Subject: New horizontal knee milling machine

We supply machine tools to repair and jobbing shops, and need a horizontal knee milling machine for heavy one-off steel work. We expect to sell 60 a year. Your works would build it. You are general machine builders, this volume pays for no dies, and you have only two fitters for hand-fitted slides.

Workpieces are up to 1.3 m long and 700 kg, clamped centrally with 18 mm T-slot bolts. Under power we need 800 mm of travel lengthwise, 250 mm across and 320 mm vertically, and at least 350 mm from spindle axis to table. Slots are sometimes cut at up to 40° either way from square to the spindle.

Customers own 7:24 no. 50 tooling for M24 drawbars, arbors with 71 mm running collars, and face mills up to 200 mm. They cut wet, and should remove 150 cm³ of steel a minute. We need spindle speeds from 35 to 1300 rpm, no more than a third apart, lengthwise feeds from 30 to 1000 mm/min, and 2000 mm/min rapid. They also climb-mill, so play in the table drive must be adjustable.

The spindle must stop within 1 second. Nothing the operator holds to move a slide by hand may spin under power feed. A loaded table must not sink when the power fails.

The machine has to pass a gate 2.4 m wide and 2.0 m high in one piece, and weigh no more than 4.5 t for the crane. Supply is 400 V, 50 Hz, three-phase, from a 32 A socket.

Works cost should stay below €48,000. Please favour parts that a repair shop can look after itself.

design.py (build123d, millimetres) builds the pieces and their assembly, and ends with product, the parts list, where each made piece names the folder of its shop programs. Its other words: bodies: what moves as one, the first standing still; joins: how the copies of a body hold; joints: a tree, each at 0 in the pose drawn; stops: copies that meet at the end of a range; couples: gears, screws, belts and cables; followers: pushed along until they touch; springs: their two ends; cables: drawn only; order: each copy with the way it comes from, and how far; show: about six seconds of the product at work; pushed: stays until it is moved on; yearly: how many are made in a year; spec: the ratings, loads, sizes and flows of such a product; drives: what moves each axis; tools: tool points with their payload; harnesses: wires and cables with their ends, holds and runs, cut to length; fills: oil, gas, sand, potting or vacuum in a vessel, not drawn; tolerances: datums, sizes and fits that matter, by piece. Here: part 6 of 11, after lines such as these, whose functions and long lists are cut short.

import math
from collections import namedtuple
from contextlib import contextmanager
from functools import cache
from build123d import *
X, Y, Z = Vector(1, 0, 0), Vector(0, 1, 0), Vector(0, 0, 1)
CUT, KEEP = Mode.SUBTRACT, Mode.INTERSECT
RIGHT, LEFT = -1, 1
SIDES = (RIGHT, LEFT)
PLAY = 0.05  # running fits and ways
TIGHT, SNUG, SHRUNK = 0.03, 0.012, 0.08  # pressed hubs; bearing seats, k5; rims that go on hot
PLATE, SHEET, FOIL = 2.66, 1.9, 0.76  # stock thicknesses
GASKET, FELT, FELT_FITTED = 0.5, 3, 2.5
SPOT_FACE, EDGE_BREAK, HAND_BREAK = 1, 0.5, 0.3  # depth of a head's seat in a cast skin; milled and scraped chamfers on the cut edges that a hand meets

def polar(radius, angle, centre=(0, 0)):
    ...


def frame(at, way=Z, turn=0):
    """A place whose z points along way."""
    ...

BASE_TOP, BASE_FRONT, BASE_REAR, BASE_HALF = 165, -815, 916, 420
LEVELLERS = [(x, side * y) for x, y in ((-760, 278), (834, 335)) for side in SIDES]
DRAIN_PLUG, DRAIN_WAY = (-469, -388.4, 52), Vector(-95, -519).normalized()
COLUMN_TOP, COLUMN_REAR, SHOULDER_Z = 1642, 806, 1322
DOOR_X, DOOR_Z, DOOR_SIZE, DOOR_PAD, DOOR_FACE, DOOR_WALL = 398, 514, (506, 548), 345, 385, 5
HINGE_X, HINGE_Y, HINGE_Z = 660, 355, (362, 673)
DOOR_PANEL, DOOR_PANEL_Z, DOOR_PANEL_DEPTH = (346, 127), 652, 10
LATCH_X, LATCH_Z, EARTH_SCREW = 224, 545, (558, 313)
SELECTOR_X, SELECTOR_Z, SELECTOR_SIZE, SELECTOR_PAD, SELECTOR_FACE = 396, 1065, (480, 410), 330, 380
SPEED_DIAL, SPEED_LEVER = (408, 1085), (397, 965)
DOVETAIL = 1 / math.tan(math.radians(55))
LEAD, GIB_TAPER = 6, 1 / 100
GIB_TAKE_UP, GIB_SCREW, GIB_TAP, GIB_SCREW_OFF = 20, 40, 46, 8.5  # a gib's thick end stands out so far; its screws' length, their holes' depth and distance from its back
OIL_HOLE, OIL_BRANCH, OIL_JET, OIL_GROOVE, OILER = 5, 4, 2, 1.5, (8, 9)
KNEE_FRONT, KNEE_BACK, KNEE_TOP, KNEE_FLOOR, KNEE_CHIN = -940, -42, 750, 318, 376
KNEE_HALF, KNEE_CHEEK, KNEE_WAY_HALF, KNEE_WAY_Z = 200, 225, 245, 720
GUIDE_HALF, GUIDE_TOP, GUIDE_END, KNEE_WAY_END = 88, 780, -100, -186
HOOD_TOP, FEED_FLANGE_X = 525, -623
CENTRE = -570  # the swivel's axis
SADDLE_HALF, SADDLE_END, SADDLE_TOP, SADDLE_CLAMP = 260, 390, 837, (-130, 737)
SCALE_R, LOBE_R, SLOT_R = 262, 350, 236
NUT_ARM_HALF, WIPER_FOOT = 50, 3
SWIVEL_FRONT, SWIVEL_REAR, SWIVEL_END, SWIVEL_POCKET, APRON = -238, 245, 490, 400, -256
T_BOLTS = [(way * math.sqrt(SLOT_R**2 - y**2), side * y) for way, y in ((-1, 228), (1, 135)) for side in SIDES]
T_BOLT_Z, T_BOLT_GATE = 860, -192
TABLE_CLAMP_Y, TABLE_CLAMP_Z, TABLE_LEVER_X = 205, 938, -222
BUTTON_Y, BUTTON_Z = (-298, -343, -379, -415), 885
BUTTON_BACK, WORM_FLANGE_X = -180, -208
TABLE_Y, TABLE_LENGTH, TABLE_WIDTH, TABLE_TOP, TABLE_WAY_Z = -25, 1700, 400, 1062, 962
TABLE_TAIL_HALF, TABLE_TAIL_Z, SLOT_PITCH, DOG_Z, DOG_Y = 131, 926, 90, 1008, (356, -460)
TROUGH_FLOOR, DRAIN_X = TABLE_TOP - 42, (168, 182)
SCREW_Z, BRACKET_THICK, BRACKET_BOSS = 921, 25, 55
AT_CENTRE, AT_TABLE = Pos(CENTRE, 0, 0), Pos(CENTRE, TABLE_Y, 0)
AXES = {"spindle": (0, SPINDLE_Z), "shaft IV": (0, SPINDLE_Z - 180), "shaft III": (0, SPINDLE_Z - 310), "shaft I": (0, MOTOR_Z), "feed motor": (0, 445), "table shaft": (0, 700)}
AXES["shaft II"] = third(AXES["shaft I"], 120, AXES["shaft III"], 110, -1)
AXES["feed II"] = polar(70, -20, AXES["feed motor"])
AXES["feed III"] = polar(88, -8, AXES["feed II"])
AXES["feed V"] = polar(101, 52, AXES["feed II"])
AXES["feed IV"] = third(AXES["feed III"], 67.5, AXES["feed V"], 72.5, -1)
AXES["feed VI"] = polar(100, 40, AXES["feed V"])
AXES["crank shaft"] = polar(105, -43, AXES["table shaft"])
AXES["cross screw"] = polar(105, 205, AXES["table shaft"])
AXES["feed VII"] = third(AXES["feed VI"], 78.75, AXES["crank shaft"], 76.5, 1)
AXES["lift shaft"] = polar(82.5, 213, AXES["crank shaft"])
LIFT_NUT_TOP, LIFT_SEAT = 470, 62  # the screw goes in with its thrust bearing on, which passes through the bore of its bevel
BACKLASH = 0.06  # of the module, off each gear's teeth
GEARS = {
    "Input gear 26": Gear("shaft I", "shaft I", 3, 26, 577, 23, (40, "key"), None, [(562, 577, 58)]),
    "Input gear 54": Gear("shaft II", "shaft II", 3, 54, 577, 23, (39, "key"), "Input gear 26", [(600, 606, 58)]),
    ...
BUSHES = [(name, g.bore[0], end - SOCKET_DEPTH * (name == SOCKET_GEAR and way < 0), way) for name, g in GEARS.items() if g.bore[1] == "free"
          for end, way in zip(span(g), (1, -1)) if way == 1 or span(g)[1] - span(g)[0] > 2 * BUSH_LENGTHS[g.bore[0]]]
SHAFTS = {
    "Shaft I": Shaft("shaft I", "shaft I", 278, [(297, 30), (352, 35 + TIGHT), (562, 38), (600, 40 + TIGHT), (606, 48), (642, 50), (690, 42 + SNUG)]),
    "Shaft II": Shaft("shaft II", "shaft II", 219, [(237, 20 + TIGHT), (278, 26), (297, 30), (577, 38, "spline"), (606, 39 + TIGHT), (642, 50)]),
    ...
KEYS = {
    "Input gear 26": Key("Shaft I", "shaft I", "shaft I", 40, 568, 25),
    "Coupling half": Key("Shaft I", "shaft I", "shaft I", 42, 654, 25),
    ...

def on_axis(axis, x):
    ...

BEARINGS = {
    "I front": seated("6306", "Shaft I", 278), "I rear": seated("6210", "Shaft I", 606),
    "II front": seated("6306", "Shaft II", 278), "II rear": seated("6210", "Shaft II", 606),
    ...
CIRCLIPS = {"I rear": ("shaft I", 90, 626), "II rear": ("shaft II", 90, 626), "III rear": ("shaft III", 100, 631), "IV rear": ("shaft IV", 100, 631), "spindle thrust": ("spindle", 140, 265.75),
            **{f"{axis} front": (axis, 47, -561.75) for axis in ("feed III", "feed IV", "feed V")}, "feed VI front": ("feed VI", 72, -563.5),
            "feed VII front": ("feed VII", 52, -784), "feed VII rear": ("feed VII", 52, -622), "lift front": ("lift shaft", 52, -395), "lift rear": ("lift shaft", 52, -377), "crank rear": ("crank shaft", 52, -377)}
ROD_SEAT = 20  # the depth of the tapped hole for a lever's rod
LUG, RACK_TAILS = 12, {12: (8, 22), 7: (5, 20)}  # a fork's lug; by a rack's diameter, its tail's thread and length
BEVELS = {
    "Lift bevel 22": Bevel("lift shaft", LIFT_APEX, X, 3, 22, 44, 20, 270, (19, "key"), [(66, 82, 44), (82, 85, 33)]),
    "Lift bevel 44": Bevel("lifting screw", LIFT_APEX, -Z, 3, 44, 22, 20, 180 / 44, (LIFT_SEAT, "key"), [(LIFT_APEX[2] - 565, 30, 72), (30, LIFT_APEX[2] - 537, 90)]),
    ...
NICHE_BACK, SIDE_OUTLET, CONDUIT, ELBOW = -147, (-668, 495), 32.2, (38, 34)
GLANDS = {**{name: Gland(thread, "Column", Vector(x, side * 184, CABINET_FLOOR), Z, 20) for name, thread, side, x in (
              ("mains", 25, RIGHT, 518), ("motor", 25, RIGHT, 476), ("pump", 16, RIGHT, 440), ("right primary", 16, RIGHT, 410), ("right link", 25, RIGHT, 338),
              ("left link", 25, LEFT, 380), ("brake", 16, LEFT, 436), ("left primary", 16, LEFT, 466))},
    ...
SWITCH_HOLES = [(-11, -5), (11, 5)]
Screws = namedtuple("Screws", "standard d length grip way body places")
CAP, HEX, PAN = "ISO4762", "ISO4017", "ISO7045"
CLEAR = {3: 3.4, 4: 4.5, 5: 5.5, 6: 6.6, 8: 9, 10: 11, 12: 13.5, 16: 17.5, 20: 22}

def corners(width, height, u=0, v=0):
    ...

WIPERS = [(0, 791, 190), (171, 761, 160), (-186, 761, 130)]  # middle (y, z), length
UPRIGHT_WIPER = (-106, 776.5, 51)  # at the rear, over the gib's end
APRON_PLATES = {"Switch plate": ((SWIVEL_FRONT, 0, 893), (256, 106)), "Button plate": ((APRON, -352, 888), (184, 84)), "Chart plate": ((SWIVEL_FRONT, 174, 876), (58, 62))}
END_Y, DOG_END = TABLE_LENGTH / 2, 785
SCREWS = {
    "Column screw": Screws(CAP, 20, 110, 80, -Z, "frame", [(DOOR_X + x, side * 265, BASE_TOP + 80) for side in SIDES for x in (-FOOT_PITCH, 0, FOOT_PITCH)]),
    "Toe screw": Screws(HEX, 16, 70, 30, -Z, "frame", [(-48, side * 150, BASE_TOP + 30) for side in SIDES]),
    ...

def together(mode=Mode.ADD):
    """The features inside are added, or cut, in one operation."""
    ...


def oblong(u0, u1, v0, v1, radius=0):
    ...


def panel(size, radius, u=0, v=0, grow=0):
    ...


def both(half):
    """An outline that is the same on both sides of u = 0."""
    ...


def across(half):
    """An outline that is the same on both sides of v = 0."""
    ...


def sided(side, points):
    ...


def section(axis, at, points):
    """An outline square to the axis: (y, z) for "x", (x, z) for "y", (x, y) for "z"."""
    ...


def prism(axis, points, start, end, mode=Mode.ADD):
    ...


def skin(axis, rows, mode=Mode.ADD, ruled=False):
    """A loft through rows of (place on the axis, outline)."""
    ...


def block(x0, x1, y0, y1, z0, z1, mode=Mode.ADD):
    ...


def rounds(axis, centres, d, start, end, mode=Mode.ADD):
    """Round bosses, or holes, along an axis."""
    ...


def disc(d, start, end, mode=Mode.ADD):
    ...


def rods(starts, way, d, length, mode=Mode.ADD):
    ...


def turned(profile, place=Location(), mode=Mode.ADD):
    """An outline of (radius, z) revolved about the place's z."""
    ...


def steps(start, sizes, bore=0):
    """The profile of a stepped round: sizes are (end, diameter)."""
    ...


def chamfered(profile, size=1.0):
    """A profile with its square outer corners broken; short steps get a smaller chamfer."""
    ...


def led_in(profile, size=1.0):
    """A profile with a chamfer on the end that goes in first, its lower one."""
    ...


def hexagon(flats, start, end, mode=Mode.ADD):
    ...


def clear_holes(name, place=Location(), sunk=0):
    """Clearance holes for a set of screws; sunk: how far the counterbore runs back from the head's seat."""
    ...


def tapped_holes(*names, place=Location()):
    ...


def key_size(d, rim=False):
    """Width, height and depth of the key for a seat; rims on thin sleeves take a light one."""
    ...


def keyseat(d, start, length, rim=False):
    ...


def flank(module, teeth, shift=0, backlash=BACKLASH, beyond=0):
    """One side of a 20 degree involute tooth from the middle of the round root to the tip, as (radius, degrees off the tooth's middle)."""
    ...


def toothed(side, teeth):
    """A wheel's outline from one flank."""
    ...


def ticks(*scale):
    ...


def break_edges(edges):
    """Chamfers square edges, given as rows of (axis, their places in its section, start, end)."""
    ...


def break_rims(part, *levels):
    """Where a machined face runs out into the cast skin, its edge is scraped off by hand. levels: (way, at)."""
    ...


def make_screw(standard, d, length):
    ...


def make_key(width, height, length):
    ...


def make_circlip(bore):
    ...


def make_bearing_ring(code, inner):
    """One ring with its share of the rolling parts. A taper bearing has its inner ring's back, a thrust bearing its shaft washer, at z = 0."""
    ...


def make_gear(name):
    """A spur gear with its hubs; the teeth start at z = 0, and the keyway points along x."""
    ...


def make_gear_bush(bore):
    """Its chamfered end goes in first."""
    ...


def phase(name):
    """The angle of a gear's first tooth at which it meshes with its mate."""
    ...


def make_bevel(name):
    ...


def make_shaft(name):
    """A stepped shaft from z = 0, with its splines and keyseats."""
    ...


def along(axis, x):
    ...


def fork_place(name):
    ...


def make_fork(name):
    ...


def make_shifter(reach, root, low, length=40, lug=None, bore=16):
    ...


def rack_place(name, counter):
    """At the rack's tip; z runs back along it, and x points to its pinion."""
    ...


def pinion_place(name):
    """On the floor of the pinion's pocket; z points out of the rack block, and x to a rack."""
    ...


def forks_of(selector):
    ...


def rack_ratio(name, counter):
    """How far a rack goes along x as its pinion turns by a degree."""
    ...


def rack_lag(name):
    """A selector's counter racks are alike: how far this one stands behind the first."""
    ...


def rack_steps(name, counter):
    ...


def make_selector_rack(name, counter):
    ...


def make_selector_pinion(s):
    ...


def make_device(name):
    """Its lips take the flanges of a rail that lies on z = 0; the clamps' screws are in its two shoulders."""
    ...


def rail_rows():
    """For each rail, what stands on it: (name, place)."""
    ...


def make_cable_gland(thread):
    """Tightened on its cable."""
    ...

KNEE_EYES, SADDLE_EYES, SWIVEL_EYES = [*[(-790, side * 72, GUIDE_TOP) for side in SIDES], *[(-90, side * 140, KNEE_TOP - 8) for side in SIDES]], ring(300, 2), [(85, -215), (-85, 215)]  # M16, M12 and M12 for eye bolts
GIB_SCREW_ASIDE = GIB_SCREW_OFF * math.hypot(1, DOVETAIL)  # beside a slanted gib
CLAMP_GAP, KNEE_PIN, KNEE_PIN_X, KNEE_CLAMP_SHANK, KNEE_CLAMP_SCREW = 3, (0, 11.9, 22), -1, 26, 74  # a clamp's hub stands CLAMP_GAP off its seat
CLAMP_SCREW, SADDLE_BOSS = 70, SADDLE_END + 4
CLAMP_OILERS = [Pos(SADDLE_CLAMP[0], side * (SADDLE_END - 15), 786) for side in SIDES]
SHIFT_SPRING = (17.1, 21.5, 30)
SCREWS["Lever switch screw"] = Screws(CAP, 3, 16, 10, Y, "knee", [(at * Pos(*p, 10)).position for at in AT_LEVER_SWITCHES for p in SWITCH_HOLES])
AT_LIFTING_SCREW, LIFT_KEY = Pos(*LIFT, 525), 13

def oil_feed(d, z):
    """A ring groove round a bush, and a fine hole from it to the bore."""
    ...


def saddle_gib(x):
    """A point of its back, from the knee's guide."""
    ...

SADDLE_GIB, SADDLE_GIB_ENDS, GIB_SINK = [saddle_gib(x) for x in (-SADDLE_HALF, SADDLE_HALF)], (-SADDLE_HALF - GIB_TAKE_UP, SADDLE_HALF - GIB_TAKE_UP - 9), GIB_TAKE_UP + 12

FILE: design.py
SADDLE_GIB_SCREWS = [frame((x, saddle_gib(x)[1] - GUIDE_HALF - GIB_SCREW_OFF, 766.5), X * way) for x, way in zip((-SADDLE_HALF, SADDLE_HALF - GIB_SINK), SIDES)]
NUT_DOWELS = corners(160, 42, 14, -345)  # they take the twist of the cross feed's thrust off the bracket's bolts
NUT_OILER, NUT_OIL_Z = frame((0, -312, AXES["cross screw"][1]), -Y), -NUT_ARM_HALF
SADDLE_WAY = both([(KNEE_WAY_HALF + 1, KNEE_WAY_Z), (KNEE_WAY_HALF + 1, KNEE_TOP), (GUIDE_HALF + PLAY, KNEE_TOP), (GUIDE_HALF + PLAY, GUIDE_TOP + 2)])
SCALE_MARKS = range(135, 226)
SLOT_FLOOR = SADDLE_TOP - 31
# The hand pump's oil reaches the saddle through a ring groove under the swivel, and goes down two slanted holes to a groove in each way
OIL_RING, OIL_WAY_Y = 70, 165
SADDLE_GROOVES = [oblong(-230, 230, side * OIL_WAY_Y - 4, side * OIL_WAY_Y + 4, 4) for side in SIDES]
SADDLE_OILWAYS = [(Vector(0, side * OIL_RING, SADDLE_TOP - 3), Vector(0, side * OIL_WAY_Y, KNEE_TOP + OIL_GROOVE)) for side in SIDES]
RING_GROOVE = oblong(OIL_RING - 4, OIL_RING + 4, SADDLE_TOP - 5, SADDLE_TOP)
CENTRE_OIL_Z = 805  # a third hole leads to the centre bush
CENTRE_OILWAY = (Vector(0, -OIL_RING, SADDLE_TOP), Vector(0, -22, CENTRE_OIL_Z))


def t_slot(top, middle=0, throat=18, head=30, depth=32, room=13):
    return [(middle + u, v) for u, v in both([(throat / 2, top), (throat / 2, top - depth + room), (head / 2, top - depth + room), (head / 2, top - depth)])]


def saddle_casting():
    ledge = SADDLE_TOP - 16
    with BuildPart() as saddle:
        turned([(0, 770), (LOBE_R - 12, 770), (LOBE_R - 32, 802, 14), (LOBE_R, ledge + 2), (LOBE_R, SADDLE_TOP), (0, SADDLE_TOP)])
        block(-185, SADDLE_HALF, -LOBE_R, LOBE_R, 700, SADDLE_TOP, KEEP)
        disc(2 * SCALE_R, ledge, SADDLE_TOP)
        turned([(0, 780), (SADDLE_HALF - 1, 780), (SADDLE_HALF - 4, ledge), (0, ledge)])
        prism("x", both([(SADDLE_END, KNEE_WAY_Z), (SADDLE_END, 776, 26), (135, ledge - 1)]), -SADDLE_HALF, -55)
        prism("x", both([(SADDLE_END, KNEE_WAY_Z), (SADDLE_END, 750, 8), (362, 754, 6), (350, 790, 26), (272, 800, 16), (258, ledge + 2), (234, SADDLE_TOP)]), -55, SADDLE_HALF)
        prism("x", both([(SADDLE_END, KNEE_WAY_Z), (SADDLE_END, 776, 3), (LOBE_R - 20, 782)]), -182, -55)
        rods([at.position for at in CLAMP_OILERS], -Z, 24, 14)
        rounds("y", [SADDLE_CLAMP], 34, -SADDLE_BOSS, SADDLE_BOSS)
        with together(CUT):
            block(SADDLE_HALF, 270, -100, 100, 800, SADDLE_TOP)
            prism("x", SADDLE_WAY, -270, 270)
            for a in range(0, 360, 90):  # cored pockets
                prism("z", [(*polar(r, a + off), 14) for r, off in ((104, 8), (205, 4), (215, 45), (205, 86), (104, 82))], 800, SADDLE_TOP)
        disc(110 - PLAY, SADDLE_TOP, SADDLE_TOP + 8)
    return saddle.part


SADDLE_EDGES = [*[("x", both([(SADDLE_END, KNEE_WAY_Z)]), SADDLE_CLAMP[0] + side * 17, side * SADDLE_HALF) for side in SIDES],
                *[("y", both([(SADDLE_HALF, KNEE_WAY_Z)]), side * KNEE_WAY_HALF, side * SADDLE_END) for side in SIDES],
                ("y", [(SADDLE_HALF, SADDLE_TOP)], -LOBE_R, LOBE_R), *[("y", [(-185, SADDLE_TOP)], side * 186, side * LOBE_R) for side in SIDES]]


def make_saddle():
    with BuildPart() as saddle:
        add(saddle_casting())
        prism("z", [*[(x, y - GUIDE_HALF) for x, y in SADDLE_GIB], (SADDLE_HALF, 0), (-SADDLE_HALF, 0)], KNEE_TOP, GUIDE_TOP + 2, CUT)
        turned(t_slot(SADDLE_TOP, SLOT_R, depth=31), mode=CUT)
        prism("x", t_slot(SADDLE_TOP, T_BOLT_GATE, depth=31), 135, SADDLE_HALF, CUT)  # the T-bolts' way in
        with together(CUT):
            disc(44, GUIDE_TOP, SADDLE_TOP + 8)
            turned(RING_GROOVE)
            for groove, (start, end) in zip(SADDLE_GROOVES, SADDLE_OILWAYS):
                prism("z", groove, KNEE_TOP, KNEE_TOP + OIL_GROOVE)
                rods([start], end - start, OIL_HOLE, (end - start).length + 6)
            rounds("z", SADDLE_EYES, 12, SADDLE_TOP - 24, SADDLE_TOP)
            for side in SIDES:
                rounds("y", [SADDLE_CLAMP], 16, side * (SADDLE_END - CLAMP_SCREW), side * SADDLE_BOSS)
                rounds("y", [SADDLE_CLAMP], 14, side * KNEE_WAY_HALF, side * (SADDLE_END - CLAMP_SCREW))
            for at in SADDLE_GIB_SCREWS:
                rods([at.position], -at.z_axis.direction, 10, GIB_TAP)
            rods([SADDLE_GIB_SCREWS[1].position], X, 27, GIB_SINK)
            for d, depth in ((OILER[0], OILER[1] + 1), (OIL_BRANCH, CLAMP_OILERS[0].position.Z - SADDLE_CLAMP[1])):
                rods([at.position for at in CLAMP_OILERS], -Z, d, depth)
            rounds("z", NUT_DOWELS, 12 - 0.02, KNEE_WAY_Z, KNEE_WAY_Z + 23)
            start, end = CENTRE_OILWAY
            rods([start], end - start, OIL_HOLE, (end - start).length + 6)
            tapped_holes("Nut bracket screw", "Left keeper screw", "Front keeper screw", "Rear keeper screw", "Front wiper screw", "Rear wiper screw", "Upright wiper screw", place=AT_CENTRE)
        break_edges(SADDLE_EDGES)
        ticks(SCALE_R, SADDLE_TOP, -1, SCALE_MARKS)
    return saddle.part


KEEPER_Y, KEEPER_Z = (210, SADDLE_END - 2), KNEE_WAY_Z - 19
KEEPER_EDGES = [("x", [*[(y, KEEPER_Z) for y in KEEPER_Y], (KEEPER_Y[1], KNEE_WAY_Z)], -SADDLE_HALF, SADDLE_HALF), ("y", both([(SADDLE_HALF, KEEPER_Z)]), *KEEPER_Y),
                ("z", both([(SADDLE_HALF, KEEPER_Y[1])]), KEEPER_Z, KNEE_WAY_Z)]


def make_keeper(name, side, start, end):
    """Reaches under the knee's way, with running play."""
    with BuildPart() as keeper:
        prism("x", sided(side, [*[(y, KEEPER_Z) for y in KEEPER_Y], (KEEPER_Y[1], KNEE_WAY_Z), (KNEE_WAY_HALF + 1, KNEE_WAY_Z), (KNEE_WAY_HALF + 1, KNEE_WAY_Z - PLAY), (KEEPER_Y[0], KNEE_WAY_Z - PLAY)]), start, end)
        clear_holes(name, AT_CENTRE)
        if side == LEFT:
            tapped_holes("Keeper cam screw", place=AT_CENTRE)
            break_edges(KEEPER_EDGES)
    return keeper.part


def make_saddle_gib():
    with BuildPart() as gib:
        prism("z", [*map(saddle_gib, SADDLE_GIB_ENDS), *[(x, -PLAY) for x in SADDLE_GIB_ENDS[::-1]]], 0, GUIDE_TOP - KNEE_TOP - 0.2)
    return gib.part


def make_wiper(length):
    """Its lip is towards -y."""
    with BuildPart() as wiper:
        prism("x", [(11, 0), (11, WIPER_FOOT), (-4, WIPER_FOOT), (-10, 6.5), (-10, 0)], -length / 2, length / 2)
        rounds("z", [(side * 0.3 * length, 3) for side in SIDES], CLEAR[5], 0, 4, CUT)
    return wiper.part


def make_upright_wiper():
    """A flat strip over the gib's rear end."""
    with BuildPart() as wiper:
        prism("z", panel((UPRIGHT_WIPER[2], 21), 0), 0, PLATE)
        rounds("z", [(0.3 * UPRIGHT_WIPER[2], 3)], CLEAR[5], 0, PLATE, CUT)
    return wiper.part


def make_saddle_felt():
    """Lies under the wipers of one end, and follows the knee's ways round the gib's screw; it is drawn in the machine's y and z."""
    (_, high, half), (left, low, left_half), (right, _, right_half) = [(y, z + 11, long / 2) for y, z, long in WIPERS]
    beside = right + right_half
    with BuildPart() as felt:
        prism("z", [(right - right_half, KNEE_TOP), (beside, KNEE_TOP), (beside, GUIDE_TOP), (GUIDE_HALF, GUIDE_TOP), (GUIDE_HALF, KNEE_TOP), (left + left_half, KNEE_TOP), (left + left_half, low),
                    (half, low), (half, high), (beside - 6, high), (beside - 6, low), (right - right_half, low)], 0, FELT)
        rounds("z", [p[1:] for name in ("Rear wiper screw", "Upright wiper screw") for p in SCREWS[name].places], CLEAR[5], 0, FELT, CUT)
    return felt.part


def nut_bracket_casting():
    """Hangs under the saddle's right end and reaches in through the knee's window to the cross nut and the sliding bevel."""
    nut, shaft = AXES["cross screw"], AXES["table shaft"]
    with BuildPart() as bracket:
        block(-85, 112, 2 - SADDLE_END, -250, KNEE_WAY_Z - 19, KNEE_WAY_Z)
        prism("y", [(-85, KNEE_WAY_Z - 19), (-52, 630, 6), (88, 630, 6), (108, KNEE_WAY_Z - 19)], -312, -262)
        block(-NUT_ARM_HALF, NUT_ARM_HALF, -265, nut[0], 630, 686)
        rounds("x", [nut], 68, -NUT_ARM_HALF, 95)
        prism("x", [(nut[0] + 10, nut[1] - 20), (shaft[0] + 8, shaft[1] - 20), (shaft[0] - 8, shaft[1] + 16), (nut[0] - 8, nut[1] + 24)], 50, 95)
        rounds("x", [shaft], 48, 50, 95)
    return bracket.part


def make_nut_bracket():
    with BuildPart() as bracket:
        add(nut_bracket_casting())
        with together(CUT):
            rounds("x", [AXES["cross screw"]], 44, -NUT_ARM_HALF, 95)
            rounds("x", [AXES["table shaft"]], 35, 50, 95)
            clear_holes("Nut bracket screw", AT_CENTRE)
            rounds("z", NUT_DOWELS, 12, KNEE_WAY_Z - 19, KNEE_WAY_Z)
            rods([NUT_OILER.position], Y, OILER[0], AXES["cross screw"][0] - NUT_OILER.position.Y)
            tapped_holes("Cross nut screw", place=AT_CENTRE)
    return bracket.part


CENTRE_SHAFT_Z, CENTRE_KEYS = 729, (12, 121)


def make_centre_shaft():
    """Takes the table's feed up through the swivel's axis."""
    with BuildPart() as shaft:
        turned(chamfered(steps(0, [(47.9, 22 + TIGHT), (119.1, 30 - PLAY), (156, 22 + TIGHT)])))
        for start in CENTRE_KEYS:
            keyseat(22, start, 20)
    return shaft.part


def make_flanged_bush(bore, outside, length, flange, oiled):
    """Its bore is turned larger by what pressing it in takes back."""
    with BuildPart() as bush:
        turned(chamfered(steps(0, [(length, outside + 2 * TIGHT), (length + 3, flange)], bore + 2 * TIGHT)))
        oil_feed(outside, oiled)
    return bush.part


AT_CENTRE_BUSH, AT_BEVEL_BUSH, BEVEL_SEAT = Pos(CENTRE, 0, GUIDE_TOP - 3), frame((CENTRE, -100, SCREW_Z), Y), 68


def make_centre_bush():
    return make_flanged_bush(30, 44, 68, 56, CENTRE_OIL_Z - AT_CENTRE_BUSH.position.Z)


def make_bevel_bush():
    return make_flanged_bush(60, BEVEL_SEAT, 40, 76, -OIL_RING - AT_BEVEL_BUSH.position.Y)


# With a T-bolt's head hard under the slot's lips, its countersunk cross hole still lies DRAW below the clamp screw's axis: the screw's cone bears on the upper flank only, and draws the bolt up
DRAW, T_BOLT_D, DRAW_HOLE, DRAW_SINK, DRAW_SLOPE = 1.2, 17.8, 6, 12.5, math.tan(math.radians(30))
DRAW_HOLE_Z, DRAW_SHANK = T_BOLT_Z - DRAW - SLOT_FLOOR - 13, 13.8


def draw_cone(radius, less=0):
    """Where the countersink, or a cone that is so much slimmer, has this radius, from the bolt's axis."""
    return (radius, T_BOLT_D / 2 + (radius + less - DRAW_SINK / 2) / DRAW_SLOPE)


def make_t_bolt():
    with BuildPart() as bolt:
        turned(steps(-11, [(0, 28.5), (58, T_BOLT_D)]))
        turned([(0, -10), (DRAW_HOLE / 2, -10), draw_cone(DRAW_HOLE / 2), draw_cone(7), (0, draw_cone(7)[1])], frame((0, 0, DRAW_HOLE_Z), X), CUT)
    return bolt.part


def make_swivel_screw(reach):
    """z = 0 is the T-bolt's axis; reach: from there to the swivel's face."""
    with BuildPart() as screw:
        turned([(0, -3), (1.5, -3), draw_cone(1.5, DRAW), draw_cone(DRAW_SHANK / 2, DRAW), (DRAW_SHANK / 2, reach - 32), (8, reach - 30), (8, reach + CLAMP_GAP), (17, reach + CLAMP_GAP), (17, reach + 24, 2), (13, reach + 25), (13, reach + 40, 2), (0, reach + 40)])
        hexagon(12, reach + 30, reach + 40, CUT)
    return screw.part


# ================================================================ swivel
DRAIN_ELBOW, SWIVEL_GLAND, OIL_GLASS = (CENTRE + 208, -SWIVEL_END, 900), (CENTRE - 222, -SWIVEL_END - 2, 900), (CENTRE - 250, 325, 905)
OIL_PUMP, OIL_VALVE, OIL_DRAIN = (CENTRE - 215, 525, 889), (CENTRE - 222, 500, 842), (CENTRE - 215, 445, 842)
SWIVEL_PORTS = [((48, 24), OIL_PUMP, -Y), ((20, 30), OIL_GLASS, X), ((16, 30), OIL_VALVE, Z), ((16, 30), OIL_DRAIN, Z), ((32, 78), SWIVEL_GLAND, Y), ((42, 45), DRAIN_ELBOW, Y)]  # thread and depth, mouth, way
# Drilled oilways lead from the hand pump's delivery tube to a groove in each of the table's ways, and to the saddle's ring groove: mouth, way, depth. Set screws close the first three
GALLERY_Y, GALLERY_Z, OIL_WAY_X = 253, 856, (-165, 155)
OILWAYS = [(Vector(SWIVEL_FRONT, GALLERY_Y, GALLERY_Z), X, OIL_WAY_X[1] - SWIVEL_FRONT + 4), (Vector(0, SWIVEL_END, GALLERY_Z), -Y, SWIVEL_END - OIL_RING + 3),
           (Vector(OIL_PUMP[0] - CENTRE, GALLERY_Y, SADDLE_TOP), Z, OIL_PUMP[2] - SADDLE_TOP), (Vector(0, OIL_RING, SADDLE_TOP), Z, GALLERY_Z - SADDLE_TOP + 4),
           *[(Vector(x, GALLERY_Y, TABLE_WAY_Z), -Z, TABLE_WAY_Z - GALLERY_Z + 4) for x in OIL_WAY_X]]
SWIVEL_GROOVES, PLUGGED, RESERVOIR = [oblong(x - 4, x + 4, -370, 370, 4) for x in OIL_WAY_X], OILWAYS[:3], 235
# Backlash: a worm behind the chart plate turns the second table nut against the fixed one, until each bears on its own flank of the screw; a flange then clamps the worm's collar
WORM_MODULE, WORM_D, WHEEL_TEETH, WHEEL_HALF, WORM_HALF, WORM_RUN_OUT = 1.5, 24, 44, 10, 20, 4
WORM, WORM_LEAD, WORM_SEAT = APRON_PLATES["Chart plate"][0][1:], math.pi * WORM_MODULE, WORM_FLANGE_X + 6
WORM_STEPS = [(WORM_FLANGE_X, 16), (WORM_SEAT, 32), (WORM_SEAT + 16, 28 - PLAY), (-WORM_HALF, 19), (WORM_HALF, WORM_D + 2 * WORM_MODULE), (31, 19), (48, 16 - PLAY)]
NUT_STEPS = steps(138 - WORM[0], [(-WHEEL_HALF, 56 - PLAY), (WHEEL_HALF, WORM_MODULE * (WHEEL_TEETH + 2)), (200 - WORM[0], 56)], 40)
NUT_KEEPER = Vector(0, WORM[0] + WHEEL_HALF + 3.1, SCREW_Z + 40.5)  # a set screw beside the wheel keeps the nut in its bore
AT_WORM, AT_BACKLASH_NUT = frame((CENTRE, *WORM), X, 90), frame((CENTRE, WORM[0], SCREW_Z), Y, 90)
FORK_PIN, TABLE_GIB_Z = (-62, 892), 943
# Two branches oil the table's drive: one from the gallery to the fixed nut, and one from the ring groove to the bevel's bush, which flings it on the teeth
NUT_OIL_Y = 122
BRANCHES = [(Vector(0, NUT_OIL_Y, TABLE_WAY_Z + 1), -Z, TABLE_WAY_Z + 1 - GALLERY_Z + 4), (Vector(0, -OIL_RING, SADDLE_TOP), Z, SCREW_Z - SADDLE_TOP - 20)]
# In its middle notch, the table lever's cam holds the clutch open through a bell crank; thrown either way, it lets the spring close it, and its pin presses a switch for the motor's direction.
TABLE_THROW, CAM_Z, CAM_PIN, SHELF_X = 16, (-45.1, -29.2), 24, -191
BELL_CRANK, BELL_THICK = Vector(-165, -55, 900.5), 12
TABLE_CAM = [(54.45, 0, 5), *across([polar(55.6, 4), (*polar(51.1, 12), 5), polar(51.1, 20), (8, 13, 5), (-13, 13, 12)])]
BELL_OUTLINE = [(6, 61, 5.9), (-6, 61, 5.9), (-6, 53), (-2, 42, 8), (-12, 6, 8), (-12, -12, 11), (6, -14, 10), (60, -57, 12), (109, -57, 5.4), (109, -46, 5.4), (66, -45, 10), (12, 8, 10), (11, 42, 8)]
AT_TABLE_SWITCHES = [frame((CENTRE + SHELF_X, 0, 882), -X, turn) * Pos(0, -22.65) for turn in (90, 270)]
SCREWS["Table switch screw"] = Screws(CAP, 3, 16, 10, X, "swivel", [(at * Pos(*p, 10)).position for at in AT_TABLE_SWITCHES for p in SWITCH_HOLES])


def table_flank(off, z):
    """How far from the table's middle a line lies that is off outside its dovetail."""
    return (TABLE_TAIL_HALF + off - (z - TABLE_TAIL_Z) * DOVETAIL, z)


def table_gib(y):
    """Its thickness."""
    return 16 - GIB_TAPER * (SWIVEL_END - y)


TABLE_GIB_SCREWS = [frame((-table_flank(table_gib(side * SWIVEL_END) + GIB_SCREW_ASIDE, TABLE_GIB_Z)[0], side * SWIVEL_END, TABLE_GIB_Z), Y * side) for side in SIDES]


def swivel_way(y):
    return [table_flank(PLAY, TABLE_TAIL_Z - 1), table_flank(PLAY, TABLE_WAY_Z), *sided(-1, [table_flank(table_gib(y), z) for z in (TABLE_WAY_Z, TABLE_TAIL_Z - 1)])]


def swivel_casting():
    with BuildPart() as swivel:
        prism("y", [(SWIVEL_FRONT, SADDLE_TOP), (SWIVEL_REAR, SADDLE_TOP), (SWIVEL_REAR, TABLE_WAY_Z - 1), (203, TABLE_WAY_Z - 1), (203, TABLE_WAY_Z), (-205, TABLE_WAY_Z), (-205, 949), (SWIVEL_FRONT, 949, 2)], -SWIVEL_END, SWIVEL_END)
        with together(CUT):
            for side in SIDES:  # the underside rises towards the ends
                skin("x", [(x, sided(side, [(y, SADDLE_TOP - 1), (SWIVEL_END + 1, SADDLE_TOP - 1), (SWIVEL_END + 1, z), (y, z - 4)])) for x, y, z in ((SWIVEL_FRONT, 356, 844), (170, 356, 846))], ruled=True)
                prism("y", [(170, SADDLE_TOP - 1), (170, 842), (SWIVEL_REAR + 1, 862), (SWIVEL_REAR + 1, SADDLE_TOP - 1)], side * 245, side * (SWIVEL_END + 1))
        with BuildPart() as button_box:
            prism("z", [(APRON, -252), (APRON, -SWIVEL_END - 2, 30), (-190, -SWIVEL_END - 2), (-190, -252)], 842, 936)
            fillet([e for e in button_box.edges().group_by(Axis.Z)[0] + button_box.edges().group_by(Axis.Z)[-1] if e.center().X < -200 and e.center().Y < -260], 4)
        with BuildPart() as oil_box:
            prism("y", oblong(-250, -180, 842, 943, 14), 262, 525)
            fillet(oil_box.edges().group_by(Axis.Y)[-1], 8)
        with together(CUT):
            skin("y", [(y, swivel_way(y)) for y in (-SWIVEL_END, SWIVEL_END)], ruled=True)
            prism("y", oblong(-46, 46, 872, 960, 20), 20 - SWIVEL_POCKET, SWIVEL_POCKET - 20)
            prism("y", oblong(-24, 24, 895, 960, 20), -SWIVEL_END, SWIVEL_END)
            prism("z", panel((120, 120), 20), SADDLE_TOP + 12, 930)
            disc(100, SADDLE_TOP, 930)
            for side in SIDES:  # the end brackets run into these pockets
                prism("y", [(-104, 930), (-80, 868, 16), (130, 868, 16), (130, 926)], side * SWIVEL_POCKET, side * SWIVEL_END)
                for x0, x1, y0, y1 in ((76, 172, 10, 170), (66, 155, 270, 380), (-168, -66, 270, 380)):  # cored from below
                    prism("z", oblong(x0, x1, side * y0, side * y1, 14), SADDLE_TOP, 900)
            prism("z", oblong(-90, -30, -220, -100, 8), 872, 930)  # for the clutch's fork
            prism("z", oblong(206, 236, -475, 475, 12), 885, TABLE_WAY_Z)  # the gutter behind the table
            prism("z", oblong(DRAIN_X[0] - 2, 230, -474, 474, 6), 940, TABLE_WAY_Z)  # it reaches under the table's drain
            prism("x", panel((222, 68), 10, 0, 886), SWIVEL_FRONT, -150)  # rooms for switches, bell crank, buttons and their wires
            prism("z", oblong(-160, -84, -128, -34, 8), 880, 916)
            prism("x", panel((158, 60), 14, -352, 886), APRON, BUTTON_BACK)
            prism("y", oblong(-226, -194, 880, 912, 8), -290, -100)
        with together():
            for start, end in ((-100, -60), (80, 200)):  # lugs for the bevel and the nuts
                prism("y", both([(47, 865), (47, TABLE_TAIL_Z - 1), (43, TABLE_TAIL_Z - 1), (43, 963, 37)]), start, end)
            prism("z", oblong(SHELF_X, -142, -72, 38, 4), 845, BELL_CRANK.Z)
            rods([BELL_CRANK + Z * (BELL_THICK + 1)], Z, 26, 10)
    return swivel.part


SWIVEL_EDGES = [("y", [(-205, TABLE_WAY_Z), (SWIVEL_REAR, TABLE_WAY_Z - 1)], -SWIVEL_END, SWIVEL_END), ("y", [(SWIVEL_FRONT, SADDLE_TOP)], -356, 356), ("y", [(SWIVEL_REAR, SADDLE_TOP)], -245, 245)]


def make_swivel():
    local = lambda p: Vector(p) - X * CENTRE
    with BuildPart() as swivel:
        add(swivel_casting())
        break_rims(swivel, (-Z, SADDLE_TOP))
        with together(CUT):
            disc(110, SADDLE_TOP, SADDLE_TOP + 12)
            rounds("y", [(0, SCREW_Z)], BEVEL_SEAT, -100, -60)
            rounds("y", [(0, SCREW_Z)], 56, 80, 200)
            rounds("y", [FORK_PIN], 14, -100, -60)
            rods([BELL_CRANK], -Z, 12 - 0.02, BELL_CRANK.Z - SADDLE_TOP)
            for (d, depth), mouth, way in SWIVEL_PORTS:
                rods([local(mouth)], way, d, depth)
            rods([local(OIL_PUMP)], -Y, 44, RESERVOIR)
            rods([local(OIL_PUMP)], -Y, 10, OIL_PUMP[1] - GALLERY_Y + 4)
            for k, (mouth, way, depth) in enumerate(OILWAYS):
                rods([mouth], way, OIL_HOLE - 0.5 * min(k, 2), depth)
            for mouth, way, depth in BRANCHES:
                rods([mouth], way, OIL_BRANCH, depth)
            rods([NUT_KEEPER + Z * 1.5], -Z, 6, 8)
            for mouth, way, _ in PLUGGED:
                rods([mouth], way, 6, 16)
            for groove in SWIVEL_GROOVES:
                prism("z", groove, TABLE_WAY_Z - OIL_GROOVE, TABLE_WAY_Z)
            rounds("z", SWIVEL_EYES, 12, TABLE_TAIL_Z - 25, TABLE_TAIL_Z)
            rounds("y", [(0, SCREW_Z)], 71, WORM[0] - WHEEL_HALF - 2, 200)
            for d, end in ((55, WORM_FLANGE_X + 0.1), (32.5, WORM_SEAT), (28, 32), (16, 50)):
                rounds("x", [WORM], d, SWIVEL_FRONT, end)
            rounds("z", [(TABLE_LEVER_X, 0)], 16, 915, 950)
            rounds("z", T_BOLTS, 18, SADDLE_TOP, 882)
            for x, y in T_BOLTS:
                face, way = (SWIVEL_FRONT, 1) if x < 0 else (SWIVEL_REAR, -1)
                rounds("x", [(y, T_BOLT_Z)], 16, face, face + 36 * way)
                rounds("x", [(y, T_BOLT_Z)], 14, face + 36 * way, x + 12 * way)
            for side in SIDES:
                rounds("x", [(side * TABLE_CLAMP_Y, TABLE_CLAMP_Z)], 12, SWIVEL_FRONT, -195)
                rounds("x", [(side * TABLE_CLAMP_Y, TABLE_CLAMP_Z)], 10.2, -195, -120)
            for at in TABLE_GIB_SCREWS:
                rods([at.position], -at.z_axis.direction, 10, GIB_TAP)
            tapped_holes("Table nut screw", "Worm flange screw", "Swivel earth screw", "Table switch screw", *[name + " screw" for name in APRON_PLATES], place=AT_CENTRE)
        break_edges(SWIVEL_EDGES)
    return swivel.part


def worm_blank():
    """The thread's ends are coned, so that it runs out without a fin."""
    return chamfered([(r, z - math.copysign(WORM_RUN_OUT, z) * (r == WORM_D / 2 + WORM_MODULE)) for r, z in steps(WORM_FLANGE_X - 22, WORM_STEPS)], 0.5)

def make_worm():
    """One start, right-handed; z = 0 is the middle of a gap, under the nut's axis. Its outer end is slotted for a screwdriver."""
    half = lambda depth: WORM_MODULE * (math.pi / 4 + BACKLASH + (1 - depth) * math.tan(math.radians(20)))
    gap = section("y", 0, [(WORM_D / 2 + WORM_MODULE * (1 - depth), way * half(depth)) for way, depth in ((-1, -0.1), (-1, 2.25), (1, 2.25), (1, -0.1))])
    turn = Solid.sweep(gap, Wire([Edge.make_helix(WORM_LEAD, WORM_LEAD, WORM_D / 2)]), is_frenet=True)
    with BuildPart() as worm:
        turned(worm_blank(), Rot(0, 0, 100))
        for k in range(-5, 5):
            add(Pos(0, 0, k * WORM_LEAD) * turn, mode=CUT)
        block(-9, 9, -1, 1, WORM_FLANGE_X - 22, WORM_FLANGE_X - 19, CUT)
    return worm.part


def make_backlash_nut():
    """Tr40x6, with the worm wheel's teeth; they lean by the worm's lead angle."""
    reach = WHEEL_HALF + 0.2
    twist = math.degrees(reach * WORM_MODULE / WORM_D / (WORM_MODULE * WHEEL_TEETH / 2))
    teeth = Face(toothed(flank(WORM_MODULE, WHEEL_TEETH, beyond=0.1), WHEEL_TEETH))
    with BuildPart() as nut:
        turned(NUT_STEPS)
        with BuildPart(mode=CUT):
            disc(80, -reach, reach)
            loft([Pos(0, 0, way * reach) * Rot(0, 0, way * twist) * teeth for way in SIDES], ruled=True, mode=CUT)
    return nut.part


def make_worm_flange():
    with BuildPart() as flange:
        turned(chamfered(steps(WORM_FLANGE_X - 6, [(WORM_FLANGE_X, 54)], 16.5), 0.5))
        clear_holes("Worm flange screw", AT_WORM)
    return flange.part


TABLE_FORK = (math.dist(FORK_PIN, (0, SCREW_Z)), 25, 23.6)


def make_table_fork():
    return make_shifter(*TABLE_FORK)


def make_table_cam():
    with BuildPart() as cam:
        prism("z", TABLE_CAM, *CAM_Z)
        disc(14, *CAM_Z, CUT)
        rounds("z", [(CAM_PIN, 0)], 12 - 0.02, *CAM_Z, CUT)
        rounds("y", [(0, sum(CAM_Z) / 2)], 4, -14, 14, CUT)
    return cam.part


def make_bell_crank():
    with BuildPart() as crank:
        prism("z", BELL_OUTLINE, 0, BELL_THICK)
        disc(12.03, 0, BELL_THICK, CUT)
    return crank.part


def make_fork_pin():
    with BuildPart() as pin:
        turned(chamfered(steps(-SHIFT_SPRING[2] - 8, [(-SHIFT_SPRING[2], 24), (52, 16 - PLAY), (74, 14 + TIGHT)]), 0.5))
    return pin.part


def make_table_gib():
    with BuildPart() as gib:
        low, high = TABLE_TAIL_Z - 1, TABLE_WAY_Z - 0.2
        skin("y", [(y, sided(-1, [table_flank(PLAY, low), table_flank(PLAY, high), table_flank(table_gib(y), high), table_flank(table_gib(y), low)])) for y in (-SWIVEL_END, SWIVEL_END + GIB_TAKE_UP)], ruled=True)
    return gib.part


def make_apron_plate(name):
    (x, y, z), size = APRON_PLATES[name]
    with BuildPart() as plate:
        prism("z", panel(size, 4), 0, SHEET)
        clear_holes(name + " screw", on_apron(name))
        if name == "Button plate":
            rounds("z", [(u - y, z - BUTTON_Z) for u in BUTTON_Y], 22.3, 0, SHEET, CUT)
    return plate.part


def on_apron(name):
    return AT_CENTRE * frame(APRON_PLATES[name][0], -X)


def make_table_clamp_screw():
    """Its point bears on the gib; z = 0 is the swivel's face."""
    point = table_flank(table_gib(0), TABLE_CLAMP_Z - 3)[0] + SWIVEL_FRONT
    with BuildPart() as screw:
        turned([(0, point), (3, point), (4.8, point + 3), (4.8, -36), (6, -34), (6, 6), (8, 6), (8, 36), (6, 36), (6, 52), (0, 52)])
    return screw.part


def make_clamping_lever():
    with BuildPart() as lever:
        turned([(0, 0), (10, 0), (10, 8), (13, 9), (12, 36, 3), (0, 36)])
        skin("x", [(x, panel(size, 3, 0, z)) for x, size, z in ((4, (19, 16), 26), (96, (12, 9), 56), (108, (15, 11), 60))], ruled=True)
        disc(12, 0, 18, CUT)
        hexagon(5, 32, 36, CUT)
    return lever.part


POST_STEPS = [(CAM_Z[1], 14 - PLAY / 2), (0, 16 - PLAY), (22, 28), (40, 38)]
POST_WINGS = [(across([(-14.5, 7), (2, 34, 2), (8, 34), (14.5, 4)]), 0.5, 8),
              ([(-16, 12), (0, 34, 2), (6, 34, 2), (15, 3), (15, -3), (13, -13, 10), (16.4, -23, 3), (6, -34, 2), (0, -34, 2), (-16, -12)], 40, 47)]
TRIP_PIN = (5.8, 22, 40.5)


def make_table_lever_post():
    """The lower wings meet the swivel's ledge at the ends of its throw; the cam is pinned on its foot.
    Of the upper wings, one has a nose and one a pin: the throw brings one of them into the path of its dog, which turns the post back to the middle."""
    with BuildPart() as post:
        turned(led_in(steps(CAM_Z[0], POST_STEPS), 0.5))
        for wing in POST_WINGS:
            prism("z", *wing)
        block(-22, -16, -20, 20, 21, 47, CUT)
        rods(TABLE_LEVER_ROD[:1], X, 12, ROD_SEAT, CUT)
        rounds("z", [TRIP_PIN[:2]], 4 - 0.02, *POST_WINGS[1][1:], CUT)
        rounds("y", [(0, sum(CAM_Z) / 2)], 4, -8, 8, CUT)
    return post.part


TABLE_LEVER_ROD = [(-16, 0, 34), (-40, 0, 34), (-112, 0, 54)]
AT_TABLE_LEVER = Pos(CENTRE + TABLE_LEVER_X, 0, 949) * Rot(0, 0, TABLE_THROW)
SPEED_LEVER_ROD = [(-23, 0, 22), (-60, 0, 22), (-235, 0, 62)]
AT_SPEED_LEVER = frame((SPEED_LEVER[0], SELECTOR_FACE, SPEED_LEVER[1]), Y)


def make_gland():
    """A straight conduit fitting, M32."""
    with BuildPart() as gland:
        turned(steps(-12, [(0, 32), (30, 38)]))
        hexagon(40, 0, 8)
        turned(steps(-12, [(12, 24), (30, CONDUIT)]), mode=CUT)
    return gland.part


def make_oil_pump():
    """It draws through a port in its underside; its delivery tube crosses the reservoir into the first oilway."""
    with BuildPart() as pump:
        turned([(0, -45), (3, -45), (3, -RESERVOIR - 20), (5, -RESERVOIR - 20), (5, -70), (20, -70), (20, -16), (24, -16), (24, 0), (27, 0), (27, 6), (12, 10), (12, 22), (0, 22)])
        disc(12, -30, 22, CUT)
        rounds("y", [(0, -55)], 8, 8, 20, CUT)
    return pump.part


def make_oil_pump_crank():
    with BuildPart() as crank:
        turned(steps(-30, [(46, 11.9), (58, 26)]))
        prism("z", oblong(-7, 7, -7, 27, 7), 52, 60)
        rounds("z", [(0, 19)], 12, 60, 100)
    return crank.part


def make_oil_valve():
    with BuildPart() as valve:
        turned(steps(-14, [(0, 16), (18, 14), (32, 10)]))
        hexagon(19, 0, 6)
        with Locations((0, 0, 36)):
            Sphere(16)
    return valve.part


# ================================================================ table
BRACKET_DOWELS = [(side * 178, 1014) for side in SIDES]


TABLE_HALF = TABLE_WIDTH / 2
TABLE_SLOTS = [t_slot(TABLE_TOP, k * SLOT_PITCH) for k in (-1, 0, 1)]  # ISO 299, 18
DOG_SLOT = [(-v, u) for u, v in t_slot(TABLE_HALF, DOG_Z, 14, 23, 23, 9)]
TABLE_GROOVES = [*[sided(side, [(162, TABLE_TOP), (176, TABLE_TOP - 16), (182, TABLE_TOP - 16), (182, TABLE_TOP)]) for side in SIDES],  # they join the coolant troughs
                 oblong(*DRAIN_X, TROUGH_FLOOR, TABLE_TOP)]  # the rear one is as deep as these
TABLE_DRAIN = oblong(*DRAIN_X, -20, 20, 6)  # it stays over the swivel's gutter for the whole travel
TROUGH_Y, TROUGH_R = (END_Y - 125, END_Y - 28), 20
TABLE_EDGES = [("y", both([(TABLE_HALF, TABLE_WAY_Z), (TABLE_HALF, TABLE_TOP)]), -END_Y, END_Y), ("z", corners(TABLE_WIDTH, TABLE_LENGTH), TABLE_WAY_Z, TABLE_TOP),
               ("x", both([(END_Y, TABLE_TOP)]), -TABLE_HALF, TABLE_HALF), *[("x", both([(END_Y, TABLE_WAY_Z)]), side * (table_flank(0, TABLE_WAY_Z)[0] + 3), side * TABLE_HALF) for side in SIDES],
               ("y", [slot[k] for slot in TABLE_SLOTS for k in (0, -1)], -TROUGH_Y[0], TROUGH_Y[0]), ("y", [DOG_SLOT[0], DOG_SLOT[-1]], -DOG_END, DOG_END),
               ("y", both([(DRAIN_X[1], TABLE_TOP)]), TROUGH_R - TROUGH_Y[1], TROUGH_Y[1] - TROUGH_R), ("x", both([(y, TABLE_TOP) for y in TROUGH_Y]), TROUGH_R - DRAIN_X[1], DRAIN_X[1] - TROUGH_R)]


def table_casting():
    with BuildPart() as table:
        prism("y", both([(TABLE_HALF, TABLE_TOP), (TABLE_HALF, TABLE_WAY_Z), table_flank(0, TABLE_WAY_Z), table_flank(0, TABLE_TAIL_Z + 2), (TABLE_TAIL_HALF - 3, TABLE_TAIL_Z), (98, TABLE_TAIL_Z), (62, 962, 20), (34, 978, 10)]), -END_Y, END_Y)
        for side in SIDES:
            prism("z", oblong(-DRAIN_X[1], DRAIN_X[1], *[side * y for y in TROUGH_Y], TROUGH_R), TROUGH_FLOOR, TABLE_TOP, CUT)
    return table.part


def make_table():
    """It is lifted by eye bolts in its T-slots."""
    with BuildPart() as table:
        add(table_casting())
        with together(CUT):
            for points in TABLE_SLOTS + TABLE_GROOVES:
                prism("y", points, 100 - END_Y, END_Y - 100)
            prism("z", TABLE_DRAIN, TABLE_WAY_Z, TROUGH_FLOOR)
            prism("y", DOG_SLOT, -DOG_END, DOG_END)
            rounds("x", [(side * DOG_END, DOG_Z) for side in SIDES], 32, -TABLE_HALF, 23 - TABLE_HALF)
            for side in SIDES:
                rounds("y", BRACKET_DOWELS, 12, side * (END_Y - 24), side * END_Y)
            tapped_holes("Right bracket screw", "Left bracket screw", "Slot stop screw", place=AT_TABLE)
        break_edges(TABLE_EDGES)
    return table.part


AT_BRACKETS = [AT_TABLE * Rot(0, 0, turn) * frame((0, -END_Y, SCREW_Z), -Y) for turn in (0, 180)]


def end_bracket_casting():
    """Carries one end of the table's screw, on whose axis its origin lies."""
    top, low = TABLE_TOP - SCREW_Z - 2, TABLE_WAY_Z - SCREW_Z + 2
    boss = lambda grow: [(108 + grow, 108 + grow, 40), (114 + grow, low), (76, low, 14), (38, -50, 40), (-38, -50, 40), (-76, low, 14), (-114 - grow, low), (-108 - grow, 108 + grow, 40)]
    with BuildPart() as bracket:
        prism("z", both([(TABLE_WIDTH / 2, low), (TABLE_WIDTH / 2, top, 18)]), 0, BRACKET_THICK)
        fillet([e for e in bracket.edges().group_by(Axis.Z)[-1] if e.center().Y > low + 1], 4)
        with BuildPart() as hump:
            skin("z", [(0, boss(12)), (BRACKET_BOSS, boss(0))])
            fillet([e for e in hump.edges().group_by(Axis.Z)[-1] if e.center().Y > low + 1], 12)
        disc(101, 0, BRACKET_BOSS)
    return bracket.part


def make_end_bracket():
    with BuildPart() as bracket:
        add(end_bracket_casting())
        chamfer(bracket.edges().group_by(Axis.Z)[0], EDGE_BREAK)
        with together(CUT):
            turned(steps(0, [(BRACKET_BOSS - 21, 30), (BRACKET_BOSS, 60)]))
            rounds("z", [(x, z - SCREW_Z) for x, z in BRACKET_DOWELS], 12, 0, BRACKET_THICK)
            clear_holes("Right bracket screw", AT_BRACKETS[0], sunk=45)
            tapped_holes("Dome screw", place=AT_BRACKETS[0])
    return bracket.part


def make_dome():
    with BuildPart() as dome:
        turned([(33, 0), (50, 0), (50, 5), (41, 5), (41, 62, 40), (0, 62), (0, 50), (33, 50, 20)])
        clear_holes("Dome screw", AT_BRACKETS[0] * Pos(0, 0, BRACKET_BOSS), sunk=50)
    return dome.part


NOSE_NOTCH, NOSE_SEAT = oblong(38.5, 62, -7.5, 7.5, 7.5), SCREWS["Nose screw"].grip  # for a screw's head, open to the rim
NOSE_TURNS, NOSE_INDEX = (90, 210, 330), (38, 80, -1, [150])


def make_screw_nose():
    """Covers the left bearing's nut, and carries the dial's index."""
    with BuildPart() as nose:
        turned([(27, 0), (50, 0), (50, 12), (38, 72), (38, 80), (14.1, 80), (14.1, 30), (27, 30)])
        extrude([Rot(0, 0, a) * section("z", NOSE_SEAT, NOSE_NOTCH) for a in NOSE_TURNS], 80, dir=Z, mode=CUT)
        clear_holes("Nose screw", AT_BRACKETS[1] * Pos(0, 0, BRACKET_BOSS))
        ticks(*NOSE_INDEX)
    return nose.part


TABLE_WHEEL_KEY = 1018.5


def make_table_screw():
    """Tr40x6, with a keyway along it for the feed clutch; z = 0 is the table's middle."""
    out = END_Y + BRACKET_BOSS
    with BuildPart() as screw:
        turned(chamfered(steps(-out - 16, [(21 - out, 30), (1 - END_Y, 30 - PLAY), (END_Y - 1, 40), (out - 21, 30 - PLAY), (out + 16, 30), (1018, 28 - PLAY), (1092, 22 - PLAY)])))
        block(-21, -15, -4, 4, -END_Y, END_Y, CUT)
        keyseat(22, TABLE_WHEEL_KEY, 14)
        disc(8, 1068, 1092, CUT)
    return screw.part


AT_TABLE_SCREW = AT_TABLE * frame((0, 0, SCREW_Z), Y)


DOG_OUTLINE, DOG_TOE = [(-20, -11.5), (20, -11.5), (20, 11), (13, 18), (-13, 18), (-20, 11)], 8
DOG_RAMPS = [[(20, 7), (8, 14)], [(20, 0.6), (8, 6)]]  # of body and toe
AT_DOGS = [frame((CENTRE - TABLE_HALF, y, DOG_Z), -X, turn) for y, turn in zip(DOG_Y, (0, 180))]


def make_dog():
    """Toe down, it trips the feed to the right by the post's nose; toe up, its body trips the feed to the left by the post's pin."""
    with BuildPart() as dog:
        prism("z", DOG_OUTLINE, -4, 14)
        for ramp, start in zip(DOG_RAMPS, (-12, DOG_TOE)):
            prism("y", both([(20, 15), *ramp]), start, 19, CUT)
        for side in SIDES:
            block(-20, 20, side * 6.9, side * 19, -4, 0, CUT)
        turned(steps(-4, [(5, CLEAR[8]), (14, 14)]), mode=CUT)
    return dog.part


def make_t_nut():
    with BuildPart() as nut:
        prism("x", both([(6.8, -6), (6.8, -14), (11, -14), (11, -22)]), -11, 11)
        disc(8, -22, -6, CUT)
    return nut.part


# ================================================================ places
def gear(name):
    return along(GEARS[name].axis, GEARS[name].start) * make_gear(name)


def twin(name, like):
    """A second copy of a gear, turned so that its teeth mesh and its jaws stand nearly as on the first."""
    g = GEARS[name]
    turns = [phase(name) - phase(like) + 360 * k / g.teeth for k in range(g.teeth)]
    return along(g.axis, g.start) * Rot(0, 0, min(turns, key=lambda a: round(abs(math.remainder(a, 360 / g.jaws[-1])), 3)) if g.jaws else 0) * make_gear(like)


def bevel(name):
    return frame(BEVELS[name].apex, BEVELS[name].way) * make_bevel(name)


def shaft(name):
    return along(SHAFTS[name].axis, SHAFTS[name].start) * make_shaft(name)


def fork(name):
    return fork_place(name) * make_fork(name)


def screws(*size):
    return [frame(p, -s.way) * make_screw(*size) for s in SCREWS.values() if s[:3] == size for p in s.places]


def rings(code, inner):
    return [frame(b.at, b.way) * make_bearing_ring(code, inner) for b in BEARINGS.values() if b.code == code]


def bushes(bore):
    return [frame(on_axis(GEARS[name].axis, end), X * way) * make_gear_bush(bore) for name, d, end, way in BUSHES if d == bore]


def circlips(bore):
    return [along(axis, x) * make_circlip(bore) for axis, d, x in CIRCLIPS.values() if d == bore]


def sunk_key(place, d, length, rim=False):
    width, height, depth = key_size(d, rim)
    return (width, height, length), place * Pos(d / 2 - depth, 0, 0)


# By the hub that it drives: body, size, place
ALL_KEYS = {
    **{hub: (k.body, *sunk_key(along(k.axis, k.start), k.d, k.length, k.seat in GEARS)) for hub, k in KEYS.items()},
    **{hub: ("centre shaft", *sunk_key(Pos(CENTRE, 0, CENTRE_SHAFT_Z + z), 22, 20)) for hub, z in zip(("Centre bevel 16", "Centre bevel 18"), CENTRE_KEYS)},
    "Lift bevel 44": ("lifting screw", *sunk_key(AT_LIFTING_SCREW * Pos(0, 0, LIFT_KEY), LIFT_SEAT, 25)),
    "table wheel": ("table screw", *sunk_key(AT_TABLE_SCREW * Pos(0, 0, TABLE_WHEEL_KEY), 22, 14))}


def keys(*size):
    return [place * make_key(*size) for _, this, place in ALL_KEYS.values() if this == size]


def racks(counter, *names):
    return each([rack_place(name, counter) for name in names], make_selector_rack(names[0], counter))


def pinions(s):
    return each([pinion_place(name) * Rot(0, 0, -s.way * rack_lag(name) / rack_ratio(name, 1)) for name in forks_of(s)], make_selector_pinion(s), 0.1)


def rack_nut_place(name):
    return rack_place(name, 0) * Pos(0, 0, rack_steps(name, 0)[1][0] + LUG)


def devices(name):
    return each([place for row in rail_rows() for this, place in row if this == name], make_device(name))


def glands(thread):
    return each([frame(g.at, g.way) for g in GLANDS.values() if g.thread == thread], make_cable_gland(thread))


def each(places, piece, z=0):
    return [place * Pos(0, 0, z) * piece for place in places]


AT_MOTOR, AT_FEED_MOTOR = along("shaft I", COLUMN_REAR), frame(on_axis("feed motor", FEED_FLANGE_X), -X)
AT_DRAIN, AT_LEVELLERS = frame(DRAIN_PLUG, DRAIN_WAY), [Pos(*p, BASE_TOP) for p in LEVELLERS]
AT_HINGES = [(side, Pos(HINGE_X, side * HINGE_Y, z)) for side in SIDES for z in HINGE_Z]
AT_TONGUES = [frame((LATCH_X, side * DOOR_FACE, LATCH_Z), Y * side) for side in SIDES]
AT_LATCHES = [AT_TONGUES[0], AT_TONGUES[1] * Rot(0, 0, 180)]
AT_SWITCHES = [frame((DOOR_X, side * (DOOR_FACE - DOOR_PANEL_DEPTH), DOOR_PANEL_Z), Y * side, 90 + 90 * side) for side in SIDES]
